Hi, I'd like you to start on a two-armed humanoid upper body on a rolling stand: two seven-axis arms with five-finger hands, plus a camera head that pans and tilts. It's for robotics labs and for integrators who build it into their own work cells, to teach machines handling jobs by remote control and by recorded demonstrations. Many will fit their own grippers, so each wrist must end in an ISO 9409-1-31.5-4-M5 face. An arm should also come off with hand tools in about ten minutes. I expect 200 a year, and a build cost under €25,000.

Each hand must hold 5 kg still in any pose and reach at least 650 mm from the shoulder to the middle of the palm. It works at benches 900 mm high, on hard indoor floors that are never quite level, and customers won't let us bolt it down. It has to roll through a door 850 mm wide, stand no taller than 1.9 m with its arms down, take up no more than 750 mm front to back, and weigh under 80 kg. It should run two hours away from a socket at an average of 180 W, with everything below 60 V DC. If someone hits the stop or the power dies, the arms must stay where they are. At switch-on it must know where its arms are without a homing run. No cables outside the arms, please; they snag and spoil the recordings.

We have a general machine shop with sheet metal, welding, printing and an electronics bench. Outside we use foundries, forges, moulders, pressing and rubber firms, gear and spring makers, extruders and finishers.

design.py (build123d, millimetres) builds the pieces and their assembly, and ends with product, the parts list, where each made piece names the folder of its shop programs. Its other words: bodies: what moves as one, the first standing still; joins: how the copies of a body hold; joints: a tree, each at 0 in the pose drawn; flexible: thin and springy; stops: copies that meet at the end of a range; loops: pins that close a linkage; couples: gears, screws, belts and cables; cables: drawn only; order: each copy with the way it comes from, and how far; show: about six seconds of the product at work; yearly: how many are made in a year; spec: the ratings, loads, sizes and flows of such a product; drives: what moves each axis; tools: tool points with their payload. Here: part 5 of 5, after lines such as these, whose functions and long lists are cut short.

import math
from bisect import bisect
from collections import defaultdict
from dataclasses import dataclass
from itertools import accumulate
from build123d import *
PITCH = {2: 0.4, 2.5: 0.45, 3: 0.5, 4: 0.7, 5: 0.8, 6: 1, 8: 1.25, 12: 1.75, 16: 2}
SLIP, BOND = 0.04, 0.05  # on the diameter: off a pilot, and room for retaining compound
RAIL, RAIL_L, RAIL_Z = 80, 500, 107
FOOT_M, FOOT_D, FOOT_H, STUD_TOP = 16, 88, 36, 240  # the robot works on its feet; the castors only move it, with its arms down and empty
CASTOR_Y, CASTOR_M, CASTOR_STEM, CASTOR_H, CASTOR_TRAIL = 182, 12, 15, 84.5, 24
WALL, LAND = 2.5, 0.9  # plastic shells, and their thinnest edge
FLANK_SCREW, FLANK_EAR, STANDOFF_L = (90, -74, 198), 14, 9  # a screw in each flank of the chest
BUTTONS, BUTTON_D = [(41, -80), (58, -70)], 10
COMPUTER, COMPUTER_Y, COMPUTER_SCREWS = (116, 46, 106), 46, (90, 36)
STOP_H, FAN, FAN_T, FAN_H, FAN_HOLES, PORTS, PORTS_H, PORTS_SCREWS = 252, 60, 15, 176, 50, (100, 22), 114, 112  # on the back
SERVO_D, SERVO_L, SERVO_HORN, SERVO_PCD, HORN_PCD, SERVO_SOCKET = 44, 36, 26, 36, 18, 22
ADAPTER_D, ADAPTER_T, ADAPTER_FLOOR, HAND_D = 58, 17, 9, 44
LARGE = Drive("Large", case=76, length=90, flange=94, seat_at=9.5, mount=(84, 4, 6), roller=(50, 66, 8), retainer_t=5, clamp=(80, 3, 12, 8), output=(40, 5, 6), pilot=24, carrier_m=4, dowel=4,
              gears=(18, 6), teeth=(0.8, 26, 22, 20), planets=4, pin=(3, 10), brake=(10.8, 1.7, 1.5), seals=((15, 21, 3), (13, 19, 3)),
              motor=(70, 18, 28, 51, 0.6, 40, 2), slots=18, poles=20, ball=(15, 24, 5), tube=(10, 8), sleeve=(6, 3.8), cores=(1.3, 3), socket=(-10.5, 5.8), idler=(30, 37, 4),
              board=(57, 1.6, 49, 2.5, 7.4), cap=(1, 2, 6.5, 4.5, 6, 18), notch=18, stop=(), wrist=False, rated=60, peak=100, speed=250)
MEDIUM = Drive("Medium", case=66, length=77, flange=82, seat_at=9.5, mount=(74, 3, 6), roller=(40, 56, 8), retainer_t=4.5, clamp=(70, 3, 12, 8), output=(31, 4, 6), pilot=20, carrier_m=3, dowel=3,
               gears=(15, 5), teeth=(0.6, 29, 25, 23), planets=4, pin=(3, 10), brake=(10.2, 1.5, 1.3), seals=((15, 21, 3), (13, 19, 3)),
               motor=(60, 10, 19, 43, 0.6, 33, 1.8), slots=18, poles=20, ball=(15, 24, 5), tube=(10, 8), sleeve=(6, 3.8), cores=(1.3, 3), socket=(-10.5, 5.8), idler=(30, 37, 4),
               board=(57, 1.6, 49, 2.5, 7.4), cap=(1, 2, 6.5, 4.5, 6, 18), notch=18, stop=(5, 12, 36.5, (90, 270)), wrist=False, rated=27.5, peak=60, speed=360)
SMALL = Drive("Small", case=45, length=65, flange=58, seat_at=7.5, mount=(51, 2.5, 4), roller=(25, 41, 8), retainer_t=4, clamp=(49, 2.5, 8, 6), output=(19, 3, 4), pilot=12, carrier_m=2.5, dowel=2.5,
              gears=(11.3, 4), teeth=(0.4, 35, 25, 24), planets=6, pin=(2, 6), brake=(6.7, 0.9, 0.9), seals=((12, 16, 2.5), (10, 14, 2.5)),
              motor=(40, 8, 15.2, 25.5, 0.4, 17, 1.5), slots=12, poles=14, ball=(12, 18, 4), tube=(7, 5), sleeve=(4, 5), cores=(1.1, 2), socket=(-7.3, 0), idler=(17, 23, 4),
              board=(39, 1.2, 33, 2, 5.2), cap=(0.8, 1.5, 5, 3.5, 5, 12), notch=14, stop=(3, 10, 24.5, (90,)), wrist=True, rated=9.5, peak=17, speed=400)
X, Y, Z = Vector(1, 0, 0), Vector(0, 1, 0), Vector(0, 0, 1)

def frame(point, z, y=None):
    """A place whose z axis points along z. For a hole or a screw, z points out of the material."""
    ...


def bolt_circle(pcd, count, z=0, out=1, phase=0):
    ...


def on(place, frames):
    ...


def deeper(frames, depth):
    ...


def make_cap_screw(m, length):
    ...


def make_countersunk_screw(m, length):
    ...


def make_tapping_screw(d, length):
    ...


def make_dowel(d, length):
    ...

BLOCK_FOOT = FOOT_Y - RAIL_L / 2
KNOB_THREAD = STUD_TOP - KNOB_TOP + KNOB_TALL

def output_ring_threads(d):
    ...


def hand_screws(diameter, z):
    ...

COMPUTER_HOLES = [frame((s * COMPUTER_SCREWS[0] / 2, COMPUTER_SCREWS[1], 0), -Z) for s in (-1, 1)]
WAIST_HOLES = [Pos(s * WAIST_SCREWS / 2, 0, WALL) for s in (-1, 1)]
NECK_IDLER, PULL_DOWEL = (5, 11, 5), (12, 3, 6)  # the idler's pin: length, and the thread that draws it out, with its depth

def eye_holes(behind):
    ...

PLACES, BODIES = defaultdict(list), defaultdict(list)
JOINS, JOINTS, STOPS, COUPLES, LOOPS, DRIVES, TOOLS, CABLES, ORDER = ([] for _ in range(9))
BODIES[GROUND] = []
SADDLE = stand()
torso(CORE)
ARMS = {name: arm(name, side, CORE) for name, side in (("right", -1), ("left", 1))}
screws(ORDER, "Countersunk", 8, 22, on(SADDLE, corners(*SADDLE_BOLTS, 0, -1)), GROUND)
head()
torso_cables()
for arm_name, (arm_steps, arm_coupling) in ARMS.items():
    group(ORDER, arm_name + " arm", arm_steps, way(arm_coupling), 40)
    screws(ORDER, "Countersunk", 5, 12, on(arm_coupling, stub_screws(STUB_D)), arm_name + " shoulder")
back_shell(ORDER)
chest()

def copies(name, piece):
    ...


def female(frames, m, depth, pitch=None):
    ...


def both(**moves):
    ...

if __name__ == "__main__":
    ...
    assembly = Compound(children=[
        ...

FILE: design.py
        *copies("Cap screw M3x14", make_cap_screw(3, 14)),  # Cap screw M3x14
        *copies("Cap screw M3x16", make_cap_screw(3, 16)),  # Cap screw M3x16
        *copies("Cap screw M3x25", make_cap_screw(3, 25)),  # Cap screw M3x25
        *copies("Cap screw M4x8", make_cap_screw(4, 8)),  # Cap screw M4x8
        *copies("Cap screw M4x10", make_cap_screw(4, 10)),  # Cap screw M4x10
        *copies("Cap screw M4x12", make_cap_screw(4, 12)),  # Cap screw M4x12
        *copies("Cap screw M4x14", make_cap_screw(4, 14)),  # Cap screw M4x14
        *copies("Cap screw M4x28", make_cap_screw(4, 28)),  # Cap screw M4x28
        *copies("Cap screw M5x12", make_cap_screw(5, 12)),  # Cap screw M5x12
        *copies("Cap screw M5x20", make_cap_screw(5, 20)),  # Cap screw M5x20
        *copies("Cap screw M8x18", make_cap_screw(8, 18)),  # Cap screw M8x18
        *copies("Cap screw M8x20", make_cap_screw(8, 20)),  # Cap screw M8x20
        *copies("Cap screw M8x50", make_cap_screw(8, 50)),  # Cap screw M8x50
        *copies("Countersunk screw M2x5", make_countersunk_screw(2, 5)),  # Countersunk screw M2x5
        *copies("Countersunk screw M2.5x6", make_countersunk_screw(2.5, 6)),  # Countersunk screw M2.5x6
        *copies("Countersunk screw M2.5x8", make_countersunk_screw(2.5, 8)),  # Countersunk screw M2.5x8
        *copies("Countersunk screw M2.5x10", make_countersunk_screw(2.5, 10)),  # Countersunk screw M2.5x10
        *copies("Countersunk screw M2.5x12", make_countersunk_screw(2.5, 12)),  # Countersunk screw M2.5x12
        *copies("Countersunk screw M3x8", make_countersunk_screw(3, 8)),  # Countersunk screw M3x8
        *copies("Countersunk screw M3x10", make_countersunk_screw(3, 10)),  # Countersunk screw M3x10
        *copies("Countersunk screw M3x12", make_countersunk_screw(3, 12)),  # Countersunk screw M3x12
        *copies("Countersunk screw M3x18", make_countersunk_screw(3, 18)),  # Countersunk screw M3x18
        *copies("Countersunk screw M3x22", make_countersunk_screw(3, 22)),  # Countersunk screw M3x22
        *copies("Countersunk screw M4x10", make_countersunk_screw(4, 10)),  # Countersunk screw M4x10
        *copies("Countersunk screw M4x12", make_countersunk_screw(4, 12)),  # Countersunk screw M4x12
        *copies("Countersunk screw M4x14", make_countersunk_screw(4, 14)),  # Countersunk screw M4x14
        *copies("Countersunk screw M4x16", make_countersunk_screw(4, 16)),  # Countersunk screw M4x16
        *copies("Countersunk screw M4x20", make_countersunk_screw(4, 20)),  # Countersunk screw M4x20
        *copies("Countersunk screw M5x12", make_countersunk_screw(5, 12)),  # Countersunk screw M5x12
        *copies("Countersunk screw M6x18", make_countersunk_screw(6, 18)),  # Countersunk screw M6x18
        *copies("Countersunk screw M8x20", make_countersunk_screw(8, 20)),  # Countersunk screw M8x20
        *copies("Countersunk screw M8x22", make_countersunk_screw(8, 22)),  # Countersunk screw M8x22
        *copies("Countersunk screw M8x25", make_countersunk_screw(8, 25)),  # Countersunk screw M8x25
        *copies("Countersunk screw M8x30", make_countersunk_screw(8, 30)),  # Countersunk screw M8x30
        *copies("Countersunk screw M8x80", make_countersunk_screw(8, 80)),  # Countersunk screw M8x80
        *copies("Dowel 2x6", make_dowel(2, 6)),  # Dowel 2x6
        *copies("Dowel 2.5x6", make_dowel(2.5, 6)),  # Dowel 2.5x6
        *copies("Dowel 2.5x8", make_dowel(2.5, 8)),  # Dowel 2.5x8
        *copies("Dowel 3x8", make_dowel(3, 8)),  # Dowel 3x8
        *copies("Dowel 3x10", make_dowel(3, 10)),  # Dowel 3x10
        *copies("Dowel 4x8", make_dowel(4, 8)),  # Dowel 4x8
        *copies("Dowel 4x10", make_dowel(4, 10)),  # Dowel 4x10
        *copies("Dowel 5x10", make_dowel(5, 10)),  # Dowel 5x10
        *copies("Dowel 5x12", make_dowel(5, 12)),  # Dowel 5x12
        *copies("Dowel 6x12", make_dowel(6, 12)),  # Dowel 6x12
        *copies("Dowel 6x16", make_dowel(6, 16)),  # Dowel 6x16
        *copies("Tapping screw 2.2x9.5", make_tapping_screw(2.2, 9.5)),  # Tapping screw 2.2x9.5
        *copies("Tapping screw 2.9x9.5", make_tapping_screw(2.9, 9.5)),  # Tapping screw 2.9x9.5
        *copies("Tapping screw 2.9x16", make_tapping_screw(2.9, 16)),  # Tapping screw 2.9x16
    ])

product = {
    "name": "Two-armed humanoid upper body on a rolling stand",
    "yearly": 200,
    # The A356 castings are heat-treated to T6 before they are machined; reducers, roller bearings, brakes and seals are bought to these sizes, not off the shelf
    "pieces": {
        "Rail": {"folder": "rail", "material": "aluminium 6063-T6", "finish": "#222325 anodised aluminium"},
        "Cross beam": {"folder": "cross_beam", "material": "aluminium 6063-T6", "finish": "#222325 anodised aluminium"},
        "Column": {"folder": "column", "material": "aluminium 6063-T6", "finish": "#222325 anodised aluminium"},
        "Bracket": {"folder": "bracket", "material": "aluminium 6063-T6", "finish": "#222325 anodised aluminium"},
        "Column angle": {"folder": "column_angle", "material": "aluminium 6063-T6", "finish": "#222325 anodised aluminium"},
        "Deck": {"folder": "deck", "material": "mild steel S235", "finish": "#303235 paint"},
        "Corner block": {"folder": "corner_block", "material": "aluminium 6061-T6", "finish": "#222325 anodised aluminium", "threads": female([Pos(0, BLOCK_FOOT, RAIL / 2)], FOOT_M, RAIL / 2)},
        "Castor pad": {"folder": "castor_pad", "material": "aluminium 6061-T6", "finish": "#222325 anodised aluminium"},
        "Column cap": {"folder": "column_cap", "material": "aluminium 6061-T6", "finish": "#222325 anodised aluminium"},
        "Post": {"folder": "post", "material": "aluminium 6061-T6", "finish": "#222325 anodised aluminium"},
        "Saddle": {"folder": "saddle", "material": "aluminium 6061-T6", "finish": "#222325 anodised aluminium"},
        "Castor stem": {"bought": "swivel castor with stem M12 x 15, 63 x 24 polyurethane, 60 kg", "material": "mild steel", "finish": "blackened steel", "grams": 70, "threads": [{"male": True, "d": CASTOR_M, "pitch": PITCH[CASTOR_M], "from": [0, 0, CASTOR_STEM], "to": [0, 0, 0]}]},
        "Castor fork": {"bought": "swivel castor with stem M12 x 15, 63 x 24 polyurethane, 60 kg", "material": "mild steel", "finish": "blackened steel", "grams": 150},
        "Castor wheel": {"bought": "swivel castor with stem M12 x 15, 63 x 24 polyurethane, 60 kg", "material": "PA6", "finish": "#9a9c9e plastic", "grams": 35},
        "Castor tyre": {"bought": "swivel castor with stem M12 x 15, 63 x 24 polyurethane, 60 kg", "material": "polyurethane", "finish": "black plastic", "grams": 40},
        "Levelling foot": {"bought": "ball-jointed levelling foot M16 x 200, base 88 with non-slip pad, 1000 kg", "material": "mild steel", "finish": "blackened steel", "grams": 370, "threads": [{"male": True, "d": FOOT_M, "pitch": PITCH[FOOT_M], "from": [0, 0, STUD_TOP], "to": [0, 0, FOOT_H]}]},
        "Foot base": {"bought": "ball-jointed levelling foot M16 x 200, base 88 with non-slip pad, 1000 kg", "material": "PA6-GF30", "finish": "black plastic", "grams": 89},
        "Foot pad": {"bought": "ball-jointed levelling foot M16 x 200, base 88 with non-slip pad, 1000 kg", "material": "rubber NBR", "finish": "black rubber", "grams": 21},
        "Knob": {"bought": "fluted knob 68, M16 threaded bush", "material": "PA6-GF30", "finish": "black plastic", "grams": 120, "threads": female([frame((0, 0, 0), -Z)], FOOT_M, KNOB_THREAD + 3)},
        "Block cap": {"bought": "push-in profile end cap 60 x 80, 40 pitch", "material": "PA6-GF30", "finish": "black plastic", "grams": 22},
        "Washer M12": {"bought": "ISO7089 M12", "finish": "blackened steel"},
        "Lock nut": {"bought": "ISO4035 M16", "finish": "blackened steel"},
        "Slot nut M8": {"bought": "T-slot nut for profile, slot 8, M8, steel", "material": "mild steel", "finish": "zinc steel", "grams": 12.6, "threads": female([Pos(0, 0, 1.2)], 8, 7.6)},
        "Torso floor": {"folder": "torso_floor", "material": "aluminium 6061-T6", "finish": "#222325 anodised aluminium"},
        "Right torso side": {"folder": "right_torso_side", "material": "aluminium 6061-T6", "finish": "#222325 anodised aluminium"},
        "Left torso side": {"folder": "left_torso_side", "material": "aluminium 6061-T6", "finish": "#222325 anodised aluminium"},
        "Torso brace": {"folder": "torso_brace", "material": "aluminium 5052-H32", "finish": "aluminium"},
        "Shelf": {"folder": "shelf", "material": "aluminium 6061-T6", "finish": "#222325 anodised aluminium"},
        "Torso roof": {"folder": "torso_roof", "material": "aluminium 6061-T6", "finish": "#222325 anodised aluminium"},
        "Limb seat": {"folder": "limb_seat", "material": "aluminium 6061-T6", "finish": "#222325 anodised aluminium"},
        "Battery guide": {"folder": "battery_guide", "material": "PETG", "finish": "black plastic"},
        "Chest shell": {"folder": "chest_shell", "material": "PC-ABS V0", "finish": "#3a3e43 paint"},
        "Back shell": {"folder": "back_shell", "material": "PC-ABS V0", "finish": "#2b2d30 paint"},
        "Front panel": {"folder": "front_panel", "material": "aluminium 5052-H32", "finish": "#a4a5a8 anodised aluminium"},
        "Red trim": {"folder": "red_trim", "material": "PA12", "finish": "#e0302a paint"},
        "Power board": {"folder": "power_board", "material": "FR4", "finish": "green"},
        "Braking resistor": {"bought": "aluminium-clad wirewound pulse resistor HS50, 4.7 ohm, 500 J, with leads", "material": "aluminium", "finish": "#b8963c anodised aluminium", "grams": 32},
        "Battery": {"bought": "lithium-ion battery 46.8 V 9 Ah, 60 A, 13S2P of 21700, with protection board, thermistor and on-off input", "material": "PC-ABS V0", "finish": "black plastic", "grams": 2100},
        "Battery socket": {"bought": "floating blade socket for the battery, 2 poles of 60 A and 4 signal pins, with leads", "material": "PA6-GF30 V0", "finish": "black plastic", "grams": 14},
        "Foam pad": {"bought": "self-adhesive foam pad 60 x 30 x 6", "material": "foam", "finish": "black foam", "grams": 1.5},
        "Computer": {"bought": "embedded computer 12 V 45 W with heat sink, Ethernet, USB and two CAN FD ports with switchable terminators", "material": "aluminium", "finish": "dark grey paint", "grams": 620, "threads": female(on(Pos(0, -COMPUTER_Y), COMPUTER_HOLES), 4, 8)},
        "Inertial sensor": {"bought": "inertial sensor module, 6 axes, USB 5 V", "material": "aluminium", "finish": "dark grey paint", "grams": 12},
        "Spacer": {"bought": "spacer sleeve 3.2 x 6 x 10", "material": "PA6", "finish": "white plastic", "grams": 0.3},
        "Standoff": {"bought": "hexagon standoff M3 x 9, male and female", "material": "brass", "finish": "nickel", "grams": 1.9, "threads": [{"male": True, "d": 3, "pitch": PITCH[3], "from": [0, 0, 0], "to": [0, 0, -6]}, *female([Pos(0, 0, STANDOFF_L)], 3, 7)]},
        "Stop button": {"bought": "latching stop switch 16 mm, red mushroom head 30, 2 NC, 60 V", "material": "PA6", "finish": "red plastic", "grams": 22, "threads": [{"male": True, "d": 16, "pitch": 1, "from": [0, 0, 0], "to": [0, 0, -12]}]},
        "Stop button nut": {"bought": "panel nut M16 x 1", "material": "PA6", "finish": "black plastic", "grams": 1, "threads": female([Location()], 16, 4, 1)},
        "Button": {"bought": "panel push button 10 mm, 1 NO, 24 V 1 A", "material": "aluminium", "finish": "black plastic", "grams": 6, "threads": [{"male": True, "d": BUTTON_D, "pitch": 0.75, "from": [0, 0, 0], "to": [0, 0, -16]}]},
        "Button nut": {"bought": "panel nut M10 x 0.75", "material": "brass", "finish": "nickel", "grams": 1.5, "threads": female([Location()], BUTTON_D, 2.5, 0.75)},
        "Fan": {"bought": "fan 60 x 60 x 15, 12 V 1.5 W", "material": "PBT-GF30", "finish": "black plastic", "grams": 40},
        "Nut M4": {"bought": "ISO10511 M4"},
        "Port panel": {"bought": "panel socket strip: Ethernet, USB-A, USB-C, CAN, 54.6 V charging and two-channel remote stop with its bridging plug", "material": "PA6-GF30 V0", "finish": "black plastic", "grams": 70, "threads": female([Pos(s * PORTS_SCREWS / 2, 0, 0) for s in (-1, 1)], 3, 6)},
        "Waist camera": {"bought": "stereo depth camera 52 x 18, USB 5 V 1.5 W", "material": "aluminium", "finish": "black plastic", "grams": 38, "threads": female(deeper(WAIST_HOLES, WALL), 2.5, 6)},
        "Grommet": {"bought": "split rubber grommet for a 16 mm hole, an 8 mm cable and a 3 mm panel", "material": "rubber", "finish": "black rubber", "grams": 1.6, "flexible": True},
        "Cable tie": {"bought": "cable tie 3.6 x 140, nylon, 180 N", "material": "PA66", "finish": "black plastic", "grams": 0.7, "flexible": True},
        "Magnet": {"bought": "MAGNET 6x2"},
        "Insert M3": {"bought": "INSERT M3x4"},
        "Head servo case": {"bought": "round servo actuator 44 x 36, 48 V, 1.5 N m, CAN with a switchable terminator, absolute encoder", "material": "aluminium", "finish": "black plastic", "grams": 135, "threads": female(bolt_circle(SERVO_PCD, 4, -SERVO_L, -1, 45), 3, 6)},
        "Head servo horn": {"bought": "round servo actuator 44 x 36, 48 V, 1.5 N m, CAN with a switchable terminator, absolute encoder", "material": "aluminium", "finish": "aluminium", "grams": 12, "threads": female(bolt_circle(HORN_PCD, 4, 0, 1, 45), 3, 6)},
        "Pull dowel": {"bought": "dowel pin with pull thread, DIN 7979 D, 5 m6 x 12, M3", "material": "hardened steel", "finish": "ground steel", "grams": 1.5, "threads": female([Pos(0, 0, PULL_DOWEL[0])], *PULL_DOWEL[1:])},
        "Neck yoke": {"folder": "neck_yoke", "material": "aluminium 6061-T6", "finish": "#3a3c3f anodised aluminium"},
        "Head stem": {"folder": "head_stem", "material": "aluminium 6061-T6", "finish": "#222325 anodised aluminium"},
        "Head shell": {"folder": "head_shell", "material": "PETG", "finish": "#3a3c3f paint"},
        "Bezel": {"folder": "bezel", "material": "PA12", "finish": "#222325 paint"},
        "Head camera": {"bought": "stereo depth camera 124 x 29 x 26, USB 5 V 3 W", "material": "aluminium", "finish": "#77797c anodised aluminium", "grams": 104, "threads": female(eye_holes(0), 4, 5)},
        "Head camera glass": {"bought": "stereo depth camera 124 x 29 x 26, USB 5 V 3 W", "material": "glass", "finish": "#08090a plastic", "grams": 8},
        "Large housing": {"folder": "large_housing", "material": "aluminium 7075-T6", "finish": "#222325 anodised aluminium"},
        "Large retainer": {"folder": "large_retainer", "material": "aluminium 7075-T6", "finish": "#222325 anodised aluminium"},
        "Large output flange": {"folder": "large_output_flange", "material": "aluminium 7075-T6", "finish": "aluminium"},
        "Large wire tube": {"folder": "large_wire_tube", "material": "aluminium 6061-T6", "finish": "aluminium"},
        "Large front shield": {"folder": "large_front_shield", "material": "aluminium 6061-T6", "finish": "aluminium"},
        "Large rear shield": {"folder": "large_rear_shield", "material": "aluminium 6061-T6", "finish": "aluminium"},
        "Large rotor shaft": {"folder": "large_rotor_shaft", "material": "aluminium 7075-T6", "finish": "#55564f anodised aluminium"},
        "Large end cap": {"folder": "large_end_cap", "material": "aluminium 6061-T6", "finish": "#222325 anodised aluminium"},
        "Large ring gear": {"bought": "compound planetary reducer set 64 x 25, 57.5 to 1, 60 N m, hollow", "material": "nitrided steel", "finish": "blackened steel", "grams": 61},
        "Large output ring": {"bought": "compound planetary reducer set 64 x 25, 57.5 to 1, 60 N m, hollow", "material": "nitrided steel", "finish": "blackened steel", "grams": 151, "threads": [t for row in output_ring_threads(LARGE) for t in female(*row)]},
        "Large carrier": {"bought": "compound planetary reducer set 64 x 25, 57.5 to 1, 60 N m, hollow", "material": "case-hardened steel", "finish": "steel", "grams": 87},
        "Large sun": {"bought": "compound planetary reducer set 64 x 25, 57.5 to 1, 60 N m, hollow", "material": "case-hardened steel", "finish": "ground steel", "grams": 13},
        "Large stator": {"bought": "frameless torque motor 70 x 18, bore 40, 1.25 N m", "material": "laminated silicon steel", "finish": "steel", "grams": 160.6},
        "Large windings": {"bought": "frameless torque motor 70 x 18, bore 40, 1.25 N m", "material": "copper, potted", "finish": "copper", "grams": 110},
        "Large rotor": {"bought": "frameless torque motor 70 x 18, bore 40, 1.25 N m", "material": "steel ring with neodymium magnets", "finish": "nickel", "grams": 112.5},
        "Large roller bearing outer": {"bought": "crossed roller bearing 50 x 66 x 8, split outer ring", "material": "bearing steel", "finish": "ground steel", "grams": 46},
        "Large roller bearing inner": {"bought": "crossed roller bearing 50 x 66 x 8, split outer ring", "material": "bearing steel", "finish": "ground steel", "grams": 34},
        "Large lip seal": {"bought": "rotary lip seal 54 x 60 x 3.5", "material": "rubber NBR", "finish": "black rubber", "grams": 1.4},
        "Large brake magnet": {"bought": "spring-applied friction brake 58.6 x 14, 1.5 N m, 100 ohm, opened at 48 V and held at 16 V", "material": "mild steel", "finish": "zinc steel", "grams": 165},
        "Large brake disc": {"bought": "spring-applied friction brake 58.6 x 14, 1.5 N m, 100 ohm, opened at 48 V and held at 16 V", "material": "hardened steel", "finish": "blackened steel", "grams": 12},
        "Large motor magnet ring": {"bought": "encoder magnet ring 26 x 19 x 2.7, 2 poles, diametral, 0.7 T, on a hub, bore 15", "material": "bonded NdFeB on steel", "finish": "dark grey plastic", "grams": 6.2},
        "Large output magnet ring": {"bought": "encoder magnet ring 15 x 10 x 1.6, 14 poles, axial, 0.7 T", "material": "bonded NdFeB", "finish": "dark grey plastic", "grams": 0.9},
        "Large cable sleeve": {"bought": "polyamide tube 8 x 6, cut to 73.7", "material": "PA12", "finish": "white plastic", "grams": 1.6},
        "Wave washer 24": {"bought": "wave spring washer for bearing 6802, 23.6 x 20.3 x 0.25, 25 N", "material": "spring steel", "finish": "steel", "grams": 0.2, "flexible": True},
        "Large heat pad": {"bought": "thermal pad 0.5, die-cut, 57 across", "material": "silicone", "finish": "#7fa3c8 rubber", "grams": 1.5},
        "Medium housing": {"folder": "medium_housing", "material": "aluminium 7075-T6", "finish": "#666769 anodised aluminium"},
        "Medium retainer": {"folder": "medium_retainer", "material": "aluminium 7075-T6", "finish": "#666769 anodised aluminium"},
        "Medium output flange": {"folder": "medium_output_flange", "material": "aluminium 7075-T6", "finish": "aluminium"},
        "Medium wire tube": {"folder": "medium_wire_tube", "material": "aluminium 6061-T6", "finish": "aluminium"},
        "Medium front shield": {"folder": "medium_front_shield", "material": "aluminium 6061-T6", "finish": "aluminium"},
        "Medium rear shield": {"folder": "medium_rear_shield", "material": "aluminium 6061-T6", "finish": "aluminium"},
        "Medium rotor shaft": {"folder": "medium_rotor_shaft", "material": "aluminium 7075-T6", "finish": "#55564f anodised aluminium"},
        "Medium end cap": {"folder": "medium_end_cap", "material": "aluminium 6061-T6", "finish": "#222325 anodised aluminium"},
        "Medium ring gear": {"bought": "compound planetary reducer set 54 x 22, 66.4 to 1, 27.5 N m, hollow", "material": "nitrided steel", "finish": "blackened steel", "grams": 38},
        "Medium output ring": {"bought": "compound planetary reducer set 54 x 22, 66.4 to 1, 27.5 N m, hollow", "material": "nitrided steel", "finish": "blackened steel", "grams": 80, "threads": [t for row in output_ring_threads(MEDIUM) for t in female(*row)]},
        "Medium carrier": {"bought": "compound planetary reducer set 54 x 22, 66.4 to 1, 27.5 N m, hollow", "material": "case-hardened steel", "finish": "steel", "grams": 53},
        "Medium sun": {"bought": "compound planetary reducer set 54 x 22, 66.4 to 1, 27.5 N m, hollow", "material": "case-hardened steel", "finish": "ground steel", "grams": 4.3},
        "Medium stator": {"bought": "frameless torque motor 60 x 10, bore 33, 0.5 N m", "material": "laminated silicon steel", "finish": "steel", "grams": 67.9},
        "Medium windings": {"bought": "frameless torque motor 60 x 10, bore 33, 0.5 N m", "material": "copper, potted", "finish": "copper", "grams": 70},
        "Medium rotor": {"bought": "frameless torque motor 60 x 10, bore 33, 0.5 N m", "material": "steel ring with neodymium magnets", "finish": "nickel", "grams": 53.6},
        "Medium roller bearing outer": {"bought": "crossed roller bearing 40 x 56 x 8, split outer ring", "material": "bearing steel", "finish": "ground steel", "grams": 39},
        "Medium roller bearing inner": {"bought": "crossed roller bearing 40 x 56 x 8, split outer ring", "material": "bearing steel", "finish": "ground steel", "grams": 27},
        "Medium lip seal": {"bought": "rotary lip seal 44 x 50 x 3", "material": "rubber NBR", "finish": "black rubber", "grams": 1.1},
        "Medium brake magnet": {"bought": "spring-applied friction brake 49.5 x 13, 0.6 N m, 100 ohm, opened at 48 V and held at 16 V", "material": "mild steel", "finish": "zinc steel", "grams": 98},
        "Medium brake disc": {"bought": "spring-applied friction brake 49.5 x 13, 0.6 N m, 100 ohm, opened at 48 V and held at 16 V", "material": "hardened steel", "finish": "blackened steel", "grams": 7},
        "Medium motor magnet ring": {"bought": "encoder magnet ring 26 x 19 x 2.7, 2 poles, diametral, 0.7 T, on a hub, bore 15", "material": "bonded NdFeB on steel", "finish": "dark grey plastic", "grams": 6.2},
        "Medium output magnet ring": {"bought": "encoder magnet ring 15 x 10 x 1.6, 16 poles, axial, 0.7 T", "material": "bonded NdFeB", "finish": "dark grey plastic", "grams": 0.9},
        "Medium cable sleeve": {"bought": "polyamide tube 8 x 6, cut to 60.7", "material": "PA12", "finish": "white plastic", "grams": 1.3},
        "Medium heat pad": {"bought": "thermal pad 0.5, die-cut, 57 across", "material": "silicone", "finish": "#7fa3c8 rubber", "grams": 1.5},
        "Small housing": {"folder": "small_housing", "material": "aluminium 7075-T6", "finish": "#666769 anodised aluminium"},
        "Small retainer": {"folder": "small_retainer", "material": "aluminium 7075-T6", "finish": "#666769 anodised aluminium"},
        "Small output flange": {"folder": "small_output_flange", "material": "aluminium 7075-T6", "finish": "aluminium"},
        "Small wire tube": {"folder": "small_wire_tube", "material": "aluminium 6061-T6", "finish": "aluminium"},
        "Small front shield": {"folder": "small_front_shield", "material": "aluminium 6061-T6", "finish": "aluminium"},
        "Small rear shield": {"folder": "small_rear_shield", "material": "aluminium 6061-T6", "finish": "aluminium"},
        "Small rotor shaft": {"folder": "small_rotor_shaft", "material": "aluminium 7075-T6", "finish": "#55564f anodised aluminium"},
        "Small end cap": {"folder": "small_end_cap", "material": "aluminium 6061-T6", "finish": "#222325 anodised aluminium"},
        "Small ring gear": {"bought": "compound planetary reducer set 39 x 16.5, 120 to 1, 9.5 N m, hollow", "material": "nitrided steel", "finish": "blackened steel", "grams": 15.5},
        "Small output ring": {"bought": "compound planetary reducer set 39 x 16.5, 120 to 1, 9.5 N m, hollow", "material": "nitrided steel", "finish": "blackened steel", "grams": 27, "threads": [t for row in output_ring_threads(SMALL) for t in female(*row)]},
        "Small carrier": {"bought": "compound planetary reducer set 39 x 16.5, 120 to 1, 9.5 N m, hollow", "material": "case-hardened steel", "finish": "steel", "grams": 24},
        "Small sun": {"bought": "compound planetary reducer set 39 x 16.5, 120 to 1, 9.5 N m, hollow", "material": "case-hardened steel", "finish": "ground steel", "grams": 2.2},
        "Small stator": {"bought": "frameless torque motor 40 x 8, bore 17, 0.1 N m", "material": "laminated silicon steel", "finish": "steel", "grams": 29.5},
        "Small windings": {"bought": "frameless torque motor 40 x 8, bore 17, 0.1 N m", "material": "copper, potted", "finish": "copper", "grams": 30},
        "Small rotor": {"bought": "frameless torque motor 40 x 8, bore 17, 0.1 N m", "material": "steel ring with neodymium magnets", "finish": "nickel", "grams": 22.4},
        "Small roller bearing outer": {"bought": "crossed roller bearing 25 x 41 x 8, split outer ring", "material": "bearing steel", "finish": "ground steel", "grams": 28},
        "Small roller bearing inner": {"bought": "crossed roller bearing 25 x 41 x 8, split outer ring", "material": "bearing steel", "finish": "ground steel", "grams": 18},
        "Small lip seal": {"bought": "rotary lip seal 29 x 35 x 2.5", "material": "rubber NBR", "finish": "black rubber", "grams": 0.7},
        "Small brake magnet": {"bought": "spring-applied friction brake 35.6 x 8.5, 0.12 N m, 100 ohm, opened at 48 V and held at 12 V", "material": "mild steel", "finish": "zinc steel", "grams": 30},
        "Small brake disc": {"bought": "spring-applied friction brake 35.6 x 8.5, 0.12 N m, 100 ohm, opened at 48 V and held at 12 V", "material": "hardened steel", "finish": "blackened steel", "grams": 1},
        "Small motor magnet ring": {"bought": "encoder magnet ring 20 x 15 x 2.7, 2 poles, diametral, 0.7 T, on a hub, bore 12", "material": "bonded NdFeB on steel", "finish": "dark grey plastic", "grams": 3.7},
        "Small output magnet ring": {"bought": "encoder magnet ring 11.4 x 7 x 1.6, 14 poles, axial, 0.7 T", "material": "bonded NdFeB", "finish": "dark grey plastic", "grams": 0.6},
        "Small cable sleeve": {"bought": "polyamide tube 5 x 4, cut to 50.1", "material": "PA12", "finish": "white plastic", "grams": 0.35},
        "Wave washer 18": {"bought": "wave spring washer for bearing 6701, 17.6 x 15.1 x 0.2, 15 N", "material": "spring steel", "finish": "steel", "grams": 0.1, "flexible": True},
        "Small heat pad": {"bought": "thermal pad 0.5, die-cut, 39 across", "material": "silicone", "finish": "#7fa3c8 rubber", "grams": 0.7},
        "Driver board": {"folder": "driver_board", "material": "FR4", "finish": "green"},
        "Wrist driver board": {"folder": "wrist_driver_board", "material": "FR4", "finish": "green"},
        "Trunk bush": {"bought": "rubber strain relief bush for a 9 mm hole and a 4 mm cable", "material": "rubber", "finish": "black rubber", "grams": 0.2},
        "Trunk elbow": {"folder": "trunk_elbow", "material": "PA12", "finish": "white plastic"},
        "Wrist trunk elbow": {"folder": "wrist_trunk_elbow", "material": "PA12", "finish": "white plastic"},
        "Shaft seal 15x21": {"bought": "rotary lip seal 15 x 21 x 3, springless, low friction", "material": "rubber NBR", "finish": "black rubber", "grams": 0.5},
        "Shaft seal 13x19": {"bought": "rotary lip seal 13 x 19 x 3, springless, low friction", "material": "rubber NBR", "finish": "black rubber", "grams": 0.45},
        "Shaft seal 12x16": {"bought": "rotary lip seal 12 x 16 x 2.5, springless, low friction", "material": "rubber NBR", "finish": "black rubber", "grams": 0.25},
        "Shaft seal 10x14": {"bought": "rotary lip seal 10 x 14 x 2.5, springless, low friction", "material": "rubber NBR", "finish": "black rubber", "grams": 0.2},
        "Bearing 15x24 outer": {"bought": "ball bearing 6802-ZZ, 15 x 24 x 5", "material": "bearing steel", "finish": "ground steel", "grams": 4.8},
        "Bearing 15x24 inner": {"bought": "ball bearing 6802-ZZ, 15 x 24 x 5", "material": "bearing steel", "finish": "ground steel", "grams": 2.2},
        "Bearing 12x18 outer": {"bought": "ball bearing 6701-ZZ, 12 x 18 x 4", "material": "bearing steel", "finish": "ground steel", "grams": 2.0},
        "Bearing 12x18 inner": {"bought": "ball bearing 6701-ZZ, 12 x 18 x 4", "material": "bearing steel", "finish": "ground steel", "grams": 1.0},
        "Bearing 30x37 outer": {"bought": "ball bearing 6706-ZZ, 30 x 37 x 4", "material": "bearing steel", "finish": "ground steel", "grams": 5.6},
        "Bearing 30x37 inner": {"bought": "ball bearing 6706-ZZ, 30 x 37 x 4", "material": "bearing steel", "finish": "ground steel", "grams": 2.7},
        "Bearing 17x23 outer": {"bought": "ball bearing 6703-ZZ, 17 x 23 x 4", "material": "bearing steel", "finish": "ground steel", "grams": 3.0},
        "Bearing 17x23 inner": {"bought": "ball bearing 6703-ZZ, 17 x 23 x 4", "material": "bearing steel", "finish": "ground steel", "grams": 1.4},
        "Bearing 5x11 outer": {"bought": "ball bearing 685-ZZ, 5 x 11 x 5", "material": "bearing steel", "finish": "ground steel", "grams": 1.2},
        "Bearing 5x11 inner": {"bought": "ball bearing 685-ZZ, 5 x 11 x 5", "material": "bearing steel", "finish": "ground steel", "grams": 0.6},
        "Limb coupling": {"folder": "limb_coupling", "material": "aluminium 7075-T6", "finish": "#222325 anodised aluminium"},
        "Limb socket": {"bought": "blind-mate flange socket 28, 2 poles of 15 A and 2 signal pins, with leads", "material": "PA6-GF30 V0", "finish": "black plastic", "grams": 6},
        "Limb plug": {"bought": "blind-mate flange plug 28, 2 poles of 15 A and 2 signal pins, with side outlet and leads", "material": "PA6-GF30 V0", "finish": "black plastic", "grams": 6},
        "Shoulder housing": {"folder": "shoulder_housing", "material": "aluminium 6061-T6", "finish": "#4c4e51 anodised aluminium"},
        "Shoulder fork": {"folder": "shoulder_fork", "material": "aluminium A356", "finish": "#666769 paint"},
        "Large drive plate": {"folder": "large_drive_plate", "material": "aluminium 7075-T6", "finish": "aluminium"},
        "Medium drive plate": {"folder": "medium_drive_plate", "material": "aluminium 7075-T6", "finish": "aluminium"},
        "Idler hub": {"folder": "idler_hub", "material": "aluminium 7075-T6", "finish": "aluminium"},
        "Cheek cover": {"folder": "cheek_cover", "material": "PA12", "finish": "#666769 paint"},
        "Red ring": {"folder": "red_ring", "material": "aluminium 6061-T6", "finish": "#b8202c anodised aluminium"},
        "Upper arm": {"folder": "upper_arm", "material": "aluminium A356", "finish": "#666769 paint"},
        "Arm insert": {"folder": "arm_insert", "material": "ASA", "finish": "#17181a plastic"},
        "Elbow cap": {"folder": "elbow_cap", "material": "PA12", "finish": "#34363a paint"},
        "Elbow housing": {"folder": "elbow_housing", "material": "aluminium 6061-T6", "finish": "#666769 anodised aluminium"},
        "Forearm": {"folder": "forearm", "material": "aluminium A356", "finish": "#666769 paint"},
        "Forearm cover": {"folder": "forearm_cover", "material": "PA12", "finish": "#666769 paint"},
        "Wrist crank": {"folder": "wrist_crank", "material": "aluminium 7075-T6", "finish": "aluminium"},
        "Wrist link": {"folder": "wrist_link", "material": "alloy steel 42CrMo4", "finish": "blackened steel"},
        "Link pin": {"folder": "link_pin", "material": "alloy steel 42CrMo4", "finish": "ground steel"},
        "Link bush": {"bought": "steel-backed PTFE plain bush 10 x 12 x 4", "material": "steel, lined with bronze and PTFE", "finish": "steel", "grams": 1},
        "Wrist cross": {"folder": "wrist_cross", "material": "aluminium 7075-T6", "finish": "#222325 anodised aluminium"},
        "Trunnion": {"folder": "trunnion", "material": "stainless steel 303", "finish": "steel"},
        "Yoke front plate": {"folder": "yoke_front_plate", "material": "aluminium 7075-T6", "finish": "#666769 anodised aluminium"},
        "Yoke rear plate": {"folder": "yoke_rear_plate", "material": "aluminium 7075-T6", "finish": "#666769 anodised aluminium"},
        "Tool flange": {"folder": "tool_flange", "material": "aluminium 7075-T6", "finish": "#666769 anodised aluminium"},
        "Hand adapter": {"folder": "hand_adapter", "material": "aluminium 6061-T6", "finish": "#666769 anodised aluminium"},
        "Right palm": {"bought": "five-finger robot hand with 6 self-locking servo actuators, 11 joints, 48 V 1 A, CAN", "material": "aluminium", "finish": "#2a2b2e plastic", "grams": 330, "threads": female(hand_screws(HAND_D - SLIP, ADAPTER_T - ADAPTER_FLOOR - 3.5), 2.5, 6)},
        "Left palm": {"bought": "five-finger robot hand with 6 self-locking servo actuators, 11 joints, 48 V 1 A, CAN", "material": "aluminium", "finish": "#2a2b2e plastic", "grams": 330, "threads": female(hand_screws(HAND_D - SLIP, ADAPTER_T - ADAPTER_FLOOR - 3.5), 2.5, 6)},
        "Thumb base": {"bought": "five-finger robot hand with 6 self-locking servo actuators, 11 joints, 48 V 1 A, CAN", "material": "aluminium", "finish": "#2a2b2e plastic", "grams": 18},
        "Finger bone": {"bought": "five-finger robot hand with 6 self-locking servo actuators, 11 joints, 48 V 1 A, CAN", "material": "aluminium", "finish": "#46484b plastic", "grams": 11},
        "Finger tip": {"bought": "five-finger robot hand with 6 self-locking servo actuators, 11 joints, 48 V 1 A, CAN", "material": "PA6-GF30", "finish": "#202123 plastic", "grams": 9},
        "Finger link": {"bought": "five-finger robot hand with 6 self-locking servo actuators, 11 joints, 48 V 1 A, CAN", "material": "stainless steel", "finish": "steel", "grams": 2},
        "Button screw M3x6": {"bought": "ISO7380 M3x6", "finish": "steel"},
        "Button screw M3x8": {"bought": "ISO7380 M3x8", "finish": "blackened steel"},
        "Button screw M4x10": {"bought": "ISO7380 M4x10", "finish": "blackened steel"},
        "Button screw M4x25": {"bought": "ISO7380 M4x25", "finish": "blackened steel"},
        "Cap screw M2x5": {"bought": "ISO4762 M2x5", "finish": "blackened steel"},
        "Cap screw M2.5x6": {"bought": "ISO4762 M2.5x6", "finish": "blackened steel"},
        "Cap screw M2.5x8": {"bought": "ISO4762 M2.5x8", "finish": "blackened steel"},
        "Cap screw M2.5x10": {"bought": "ISO4762 M2.5x10", "finish": "blackened steel"},
        "Cap screw M2.5x12": {"bought": "ISO4762 M2.5x12", "finish": "blackened steel"},
        "Cap screw M3x5": {"bought": "ISO4762 M3x5", "finish": "blackened steel"},
        "Cap screw M3x10": {"bought": "ISO4762 M3x10", "finish": "blackened steel"},
        "Cap screw M3x14": {"bought": "ISO4762 M3x14", "finish": "blackened steel"},
        "Cap screw M3x16": {"bought": "ISO4762 M3x16", "finish": "blackened steel"},
        "Cap screw M3x25": {"bought": "ISO4762 M3x25", "finish": "blackened steel"},
        "Cap screw M4x8": {"bought": "ISO4762 M4x8", "finish": "blackened steel"},
        "Cap screw M4x10": {"bought": "ISO4762 M4x10", "finish": "blackened steel"},
        "Cap screw M4x12": {"bought": "ISO4762 M4x12", "finish": "blackened steel"},
        "Cap screw M4x14": {"bought": "ISO4762 M4x14", "finish": "blackened steel"},
        "Cap screw M4x28": {"bought": "ISO4762 M4x28", "finish": "blackened steel"},
        "Cap screw M5x12": {"bought": "ISO4762 M5x12", "finish": "blackened steel"},
        "Cap screw M5x20": {"bought": "ISO4762 M5x20", "finish": "blackened steel"},
        "Cap screw M8x18": {"bought": "ISO4762 M8x18", "finish": "blackened steel"},
        "Cap screw M8x20": {"bought": "ISO4762 M8x20", "finish": "blackened steel"},
        "Cap screw M8x50": {"bought": "ISO4762 M8x50", "finish": "blackened steel"},
        "Countersunk screw M2x5": {"bought": "ISO10642 M2x5", "finish": "blackened steel"},
        "Countersunk screw M2.5x6": {"bought": "ISO10642 M2.5x6", "finish": "blackened steel"},
        "Countersunk screw M2.5x8": {"bought": "ISO10642 M2.5x8", "finish": "blackened steel"},
        "Countersunk screw M2.5x10": {"bought": "ISO10642 M2.5x10", "finish": "blackened steel"},
        "Countersunk screw M2.5x12": {"bought": "ISO10642 M2.5x12", "finish": "blackened steel"},
        "Countersunk screw M3x8": {"bought": "ISO10642 M3x8", "finish": "blackened steel"},
        "Countersunk screw M3x10": {"bought": "ISO10642 M3x10", "finish": "blackened steel"},
        "Countersunk screw M3x12": {"bought": "ISO10642 M3x12", "finish": "blackened steel"},
        "Countersunk screw M3x18": {"bought": "ISO10642 M3x18", "finish": "blackened steel"},
        "Countersunk screw M3x22": {"bought": "ISO10642 M3x22", "finish": "blackened steel"},
        "Countersunk screw M4x10": {"bought": "ISO10642 M4x10", "finish": "blackened steel"},
        "Countersunk screw M4x12": {"bought": "ISO10642 M4x12", "finish": "blackened steel"},
        "Countersunk screw M4x14": {"bought": "ISO10642 M4x14", "finish": "blackened steel"},
        "Countersunk screw M4x16": {"bought": "ISO10642 M4x16", "finish": "blackened steel"},
        "Countersunk screw M4x20": {"bought": "ISO10642 M4x20", "finish": "blackened steel"},
        "Countersunk screw M5x12": {"bought": "ISO10642 M5x12", "finish": "blackened steel"},
        "Countersunk screw M6x18": {"bought": "ISO10642 M6x18", "finish": "blackened steel"},
        "Countersunk screw M8x20": {"bought": "ISO10642 M8x20", "finish": "blackened steel"},
        "Countersunk screw M8x22": {"bought": "ISO10642 M8x22", "finish": "blackened steel"},
        "Countersunk screw M8x25": {"bought": "ISO10642 M8x25", "finish": "blackened steel"},
        "Countersunk screw M8x30": {"bought": "ISO10642 M8x30", "finish": "blackened steel"},
        "Countersunk screw M8x80": {"bought": "ISO10642 M8x80", "finish": "blackened steel"},
        "Dowel 2x6": {"bought": "ISO2338 2x6"},
        "Dowel 2.5x6": {"bought": "ISO2338 2.5x6"},
        "Dowel 2.5x8": {"bought": "ISO2338 2.5x8"},
        "Dowel 3x8": {"bought": "ISO2338 3x8"},
        "Dowel 3x10": {"bought": "hardened dowel pin 3 m6 x 10, steel, ISO 8734", "material": "hardened steel", "finish": "ground steel", "grams": 0.55},
        "Dowel 4x8": {"bought": "ISO2338 4x8"},
        "Dowel 4x10": {"bought": "ISO2338 4x10"},
        "Dowel 5x10": {"bought": "hardened dowel pin 5 h6 x 10, steel", "material": "hardened steel", "finish": "ground steel", "grams": 1.5},
        "Dowel 5x12": {"bought": "hardened dowel pin 5 m6 x 12, steel, ISO 8734", "material": "hardened steel", "finish": "ground steel", "grams": 1.8},
        "Dowel 6x12": {"bought": "ISO2338 6x12"},
        "Dowel 6x16": {"bought": "ISO2338 6x16"},
        "Tapping screw 2.2x9.5": {"bought": "TAPPING 2.2x9.5"},
        "Tapping screw 2.9x9.5": {"bought": "TAPPING 2.9x9.5"},
        "Tapping screw 2.9x16": {"bought": "TAPPING 2.9x16"},
    },
    "bodies": dict(BODIES),
    "joins": JOINS,
    "joints": JOINTS,
    "stops": STOPS,
    "loops": LOOPS,
    "couples": COUPLES,
    # The stand is free on the floor, so the controller holds the arms' swing to what leaves 1.5 times the tipping moment, a stop within half a second included
    #   with both arms stretched out: 45 degrees a second with 5 kg in each hand, 90 with 2.5 kg and 170 with none, and twice these numbers a second as acceleration.
    #   A drive's own top speed is only given where the same sum allows it, as with folded, empty arms
    "drives": DRIVES,
    "tools": TOOLS,

    # Rails and drivers
    #   battery, 46.8 V (54.6 V charged), 60 A: two leads from its socket to the power board's 40 A fuse; the charging socket has its own fuse and lead;
    #     the first button on the top switches the battery's protection board on and off, by a lead to the socket's signal pins
    #   drive rail, 46.8 V, behind two switches in series, each held on by one of the stop button's contacts and by the computer. The remote stop's socket lies in series with the button.
    #     The computer reads both contacts and both switches; on a stop it slows the arms and lets the brakes close, and half a second later the switches open without it
    #     It gives the rail back only after a reset, through 9.4 ohm; it closes the second switch once the rail has reached 90 %, and gives up if that takes more than 40 ms
    #   braking resistor, 4.7 ohm, 5 A fuse, by its lead from the power board: switched across the drive rail above 57.5 V, and whenever the rail is switched off or the battery fails
    #   four 10 A fuses on the drive rail: a lead with CAN for each J1, and a trunk with CAN for each arm, through the coupling's plug, from board to board, J2 to J7, and on to the hand (1 A);
    #     the controller holds each to 10 A and all four to 25 A. 120 ohms end the right arm's CAN at the computer and in the hand; the left arm's runs on to the head,
    #     so it is ended in the hand and in the tilt servo, with the terminators of the computer's port and of the pan servo switched off
    #   J1 to J4: a driver board (8 A, 14 A peak in the motor) with a bridge for the motor, a switch for the brake's coil and both encoders; the red lead joins motor and brake to it
    #   J5 to J7: a wrist driver board (2.7 A, 5 A peak in the motor) with the same, and a 5 A fuse at each trunk plug, for itself and all that lies beyond it
    #   brakes, one in each of the 14 joints: 0.47 A for 0.1 s to open, one after the other, then 2.4 W to hold (1.4 W in the wrist) while the joint is at work. Springs close each
    #     as soon as its own board loses its supply, whether by the stop, a fuse or the battery; the fingers lock themselves, and so keep their grip
    #   head rail, 46.8 V, 3 A fuse, on the drive rail: a lead to the pan servo, and from there on, in the head cable's sleeve, to the tilt servo
    #   12 V, 5 A, from the power board's converter, on whatever the stop button does: computer and fan, a lead each; the second button, the reset, goes to the computer through the power board
    #   5 V USB, 0.9 A each, from the computer: head camera (head's cable), waist camera, inertial sensor and the port panel, a lead each
    "cables": CABLES,
    "order": ORDER,
    "show": [
        {"move": both(shoulder_pitch=15, shoulder_roll=14, arm_twist=-18, elbow_pitch=75, forearm_twist=25, thumb_swing=70) | {"head tilt": 35}, "seconds": 1.3},
        {"move": both(shoulder_pitch=45, shoulder_roll=2, arm_twist=-8, elbow_pitch=40, wrist_pitch=-20, wrist_roll=15), "seconds": 1},
        {"move": both(index=40, middle=42, ring=44, little=44, thumb=12), "seconds": 0.6},
        {"move": both(shoulder_pitch=75, shoulder_roll=30, arm_twist=-45, elbow_pitch=85, forearm_twist=-30, wrist_pitch=25, wrist_roll=-35) | {"head tilt": -10, "head pan": -40}, "seconds": 1.3},
        {"move": both(index=0, middle=0, ring=0, little=0, thumb=0, thumb_swing=0, wrist_roll=30) | {"head pan": 40}, "seconds": 0.8},
        {"move": both(shoulder_pitch=0, shoulder_roll=0, arm_twist=0, elbow_pitch=0, forearm_twist=0, wrist_pitch=0, wrist_roll=0) | {"head tilt": 0, "head pan": 0}, "seconds": 1.4},
    ],
    "spec": {"grams": 63000, "volts": 46.8, "watts": 180, "run_hours": 2},
}
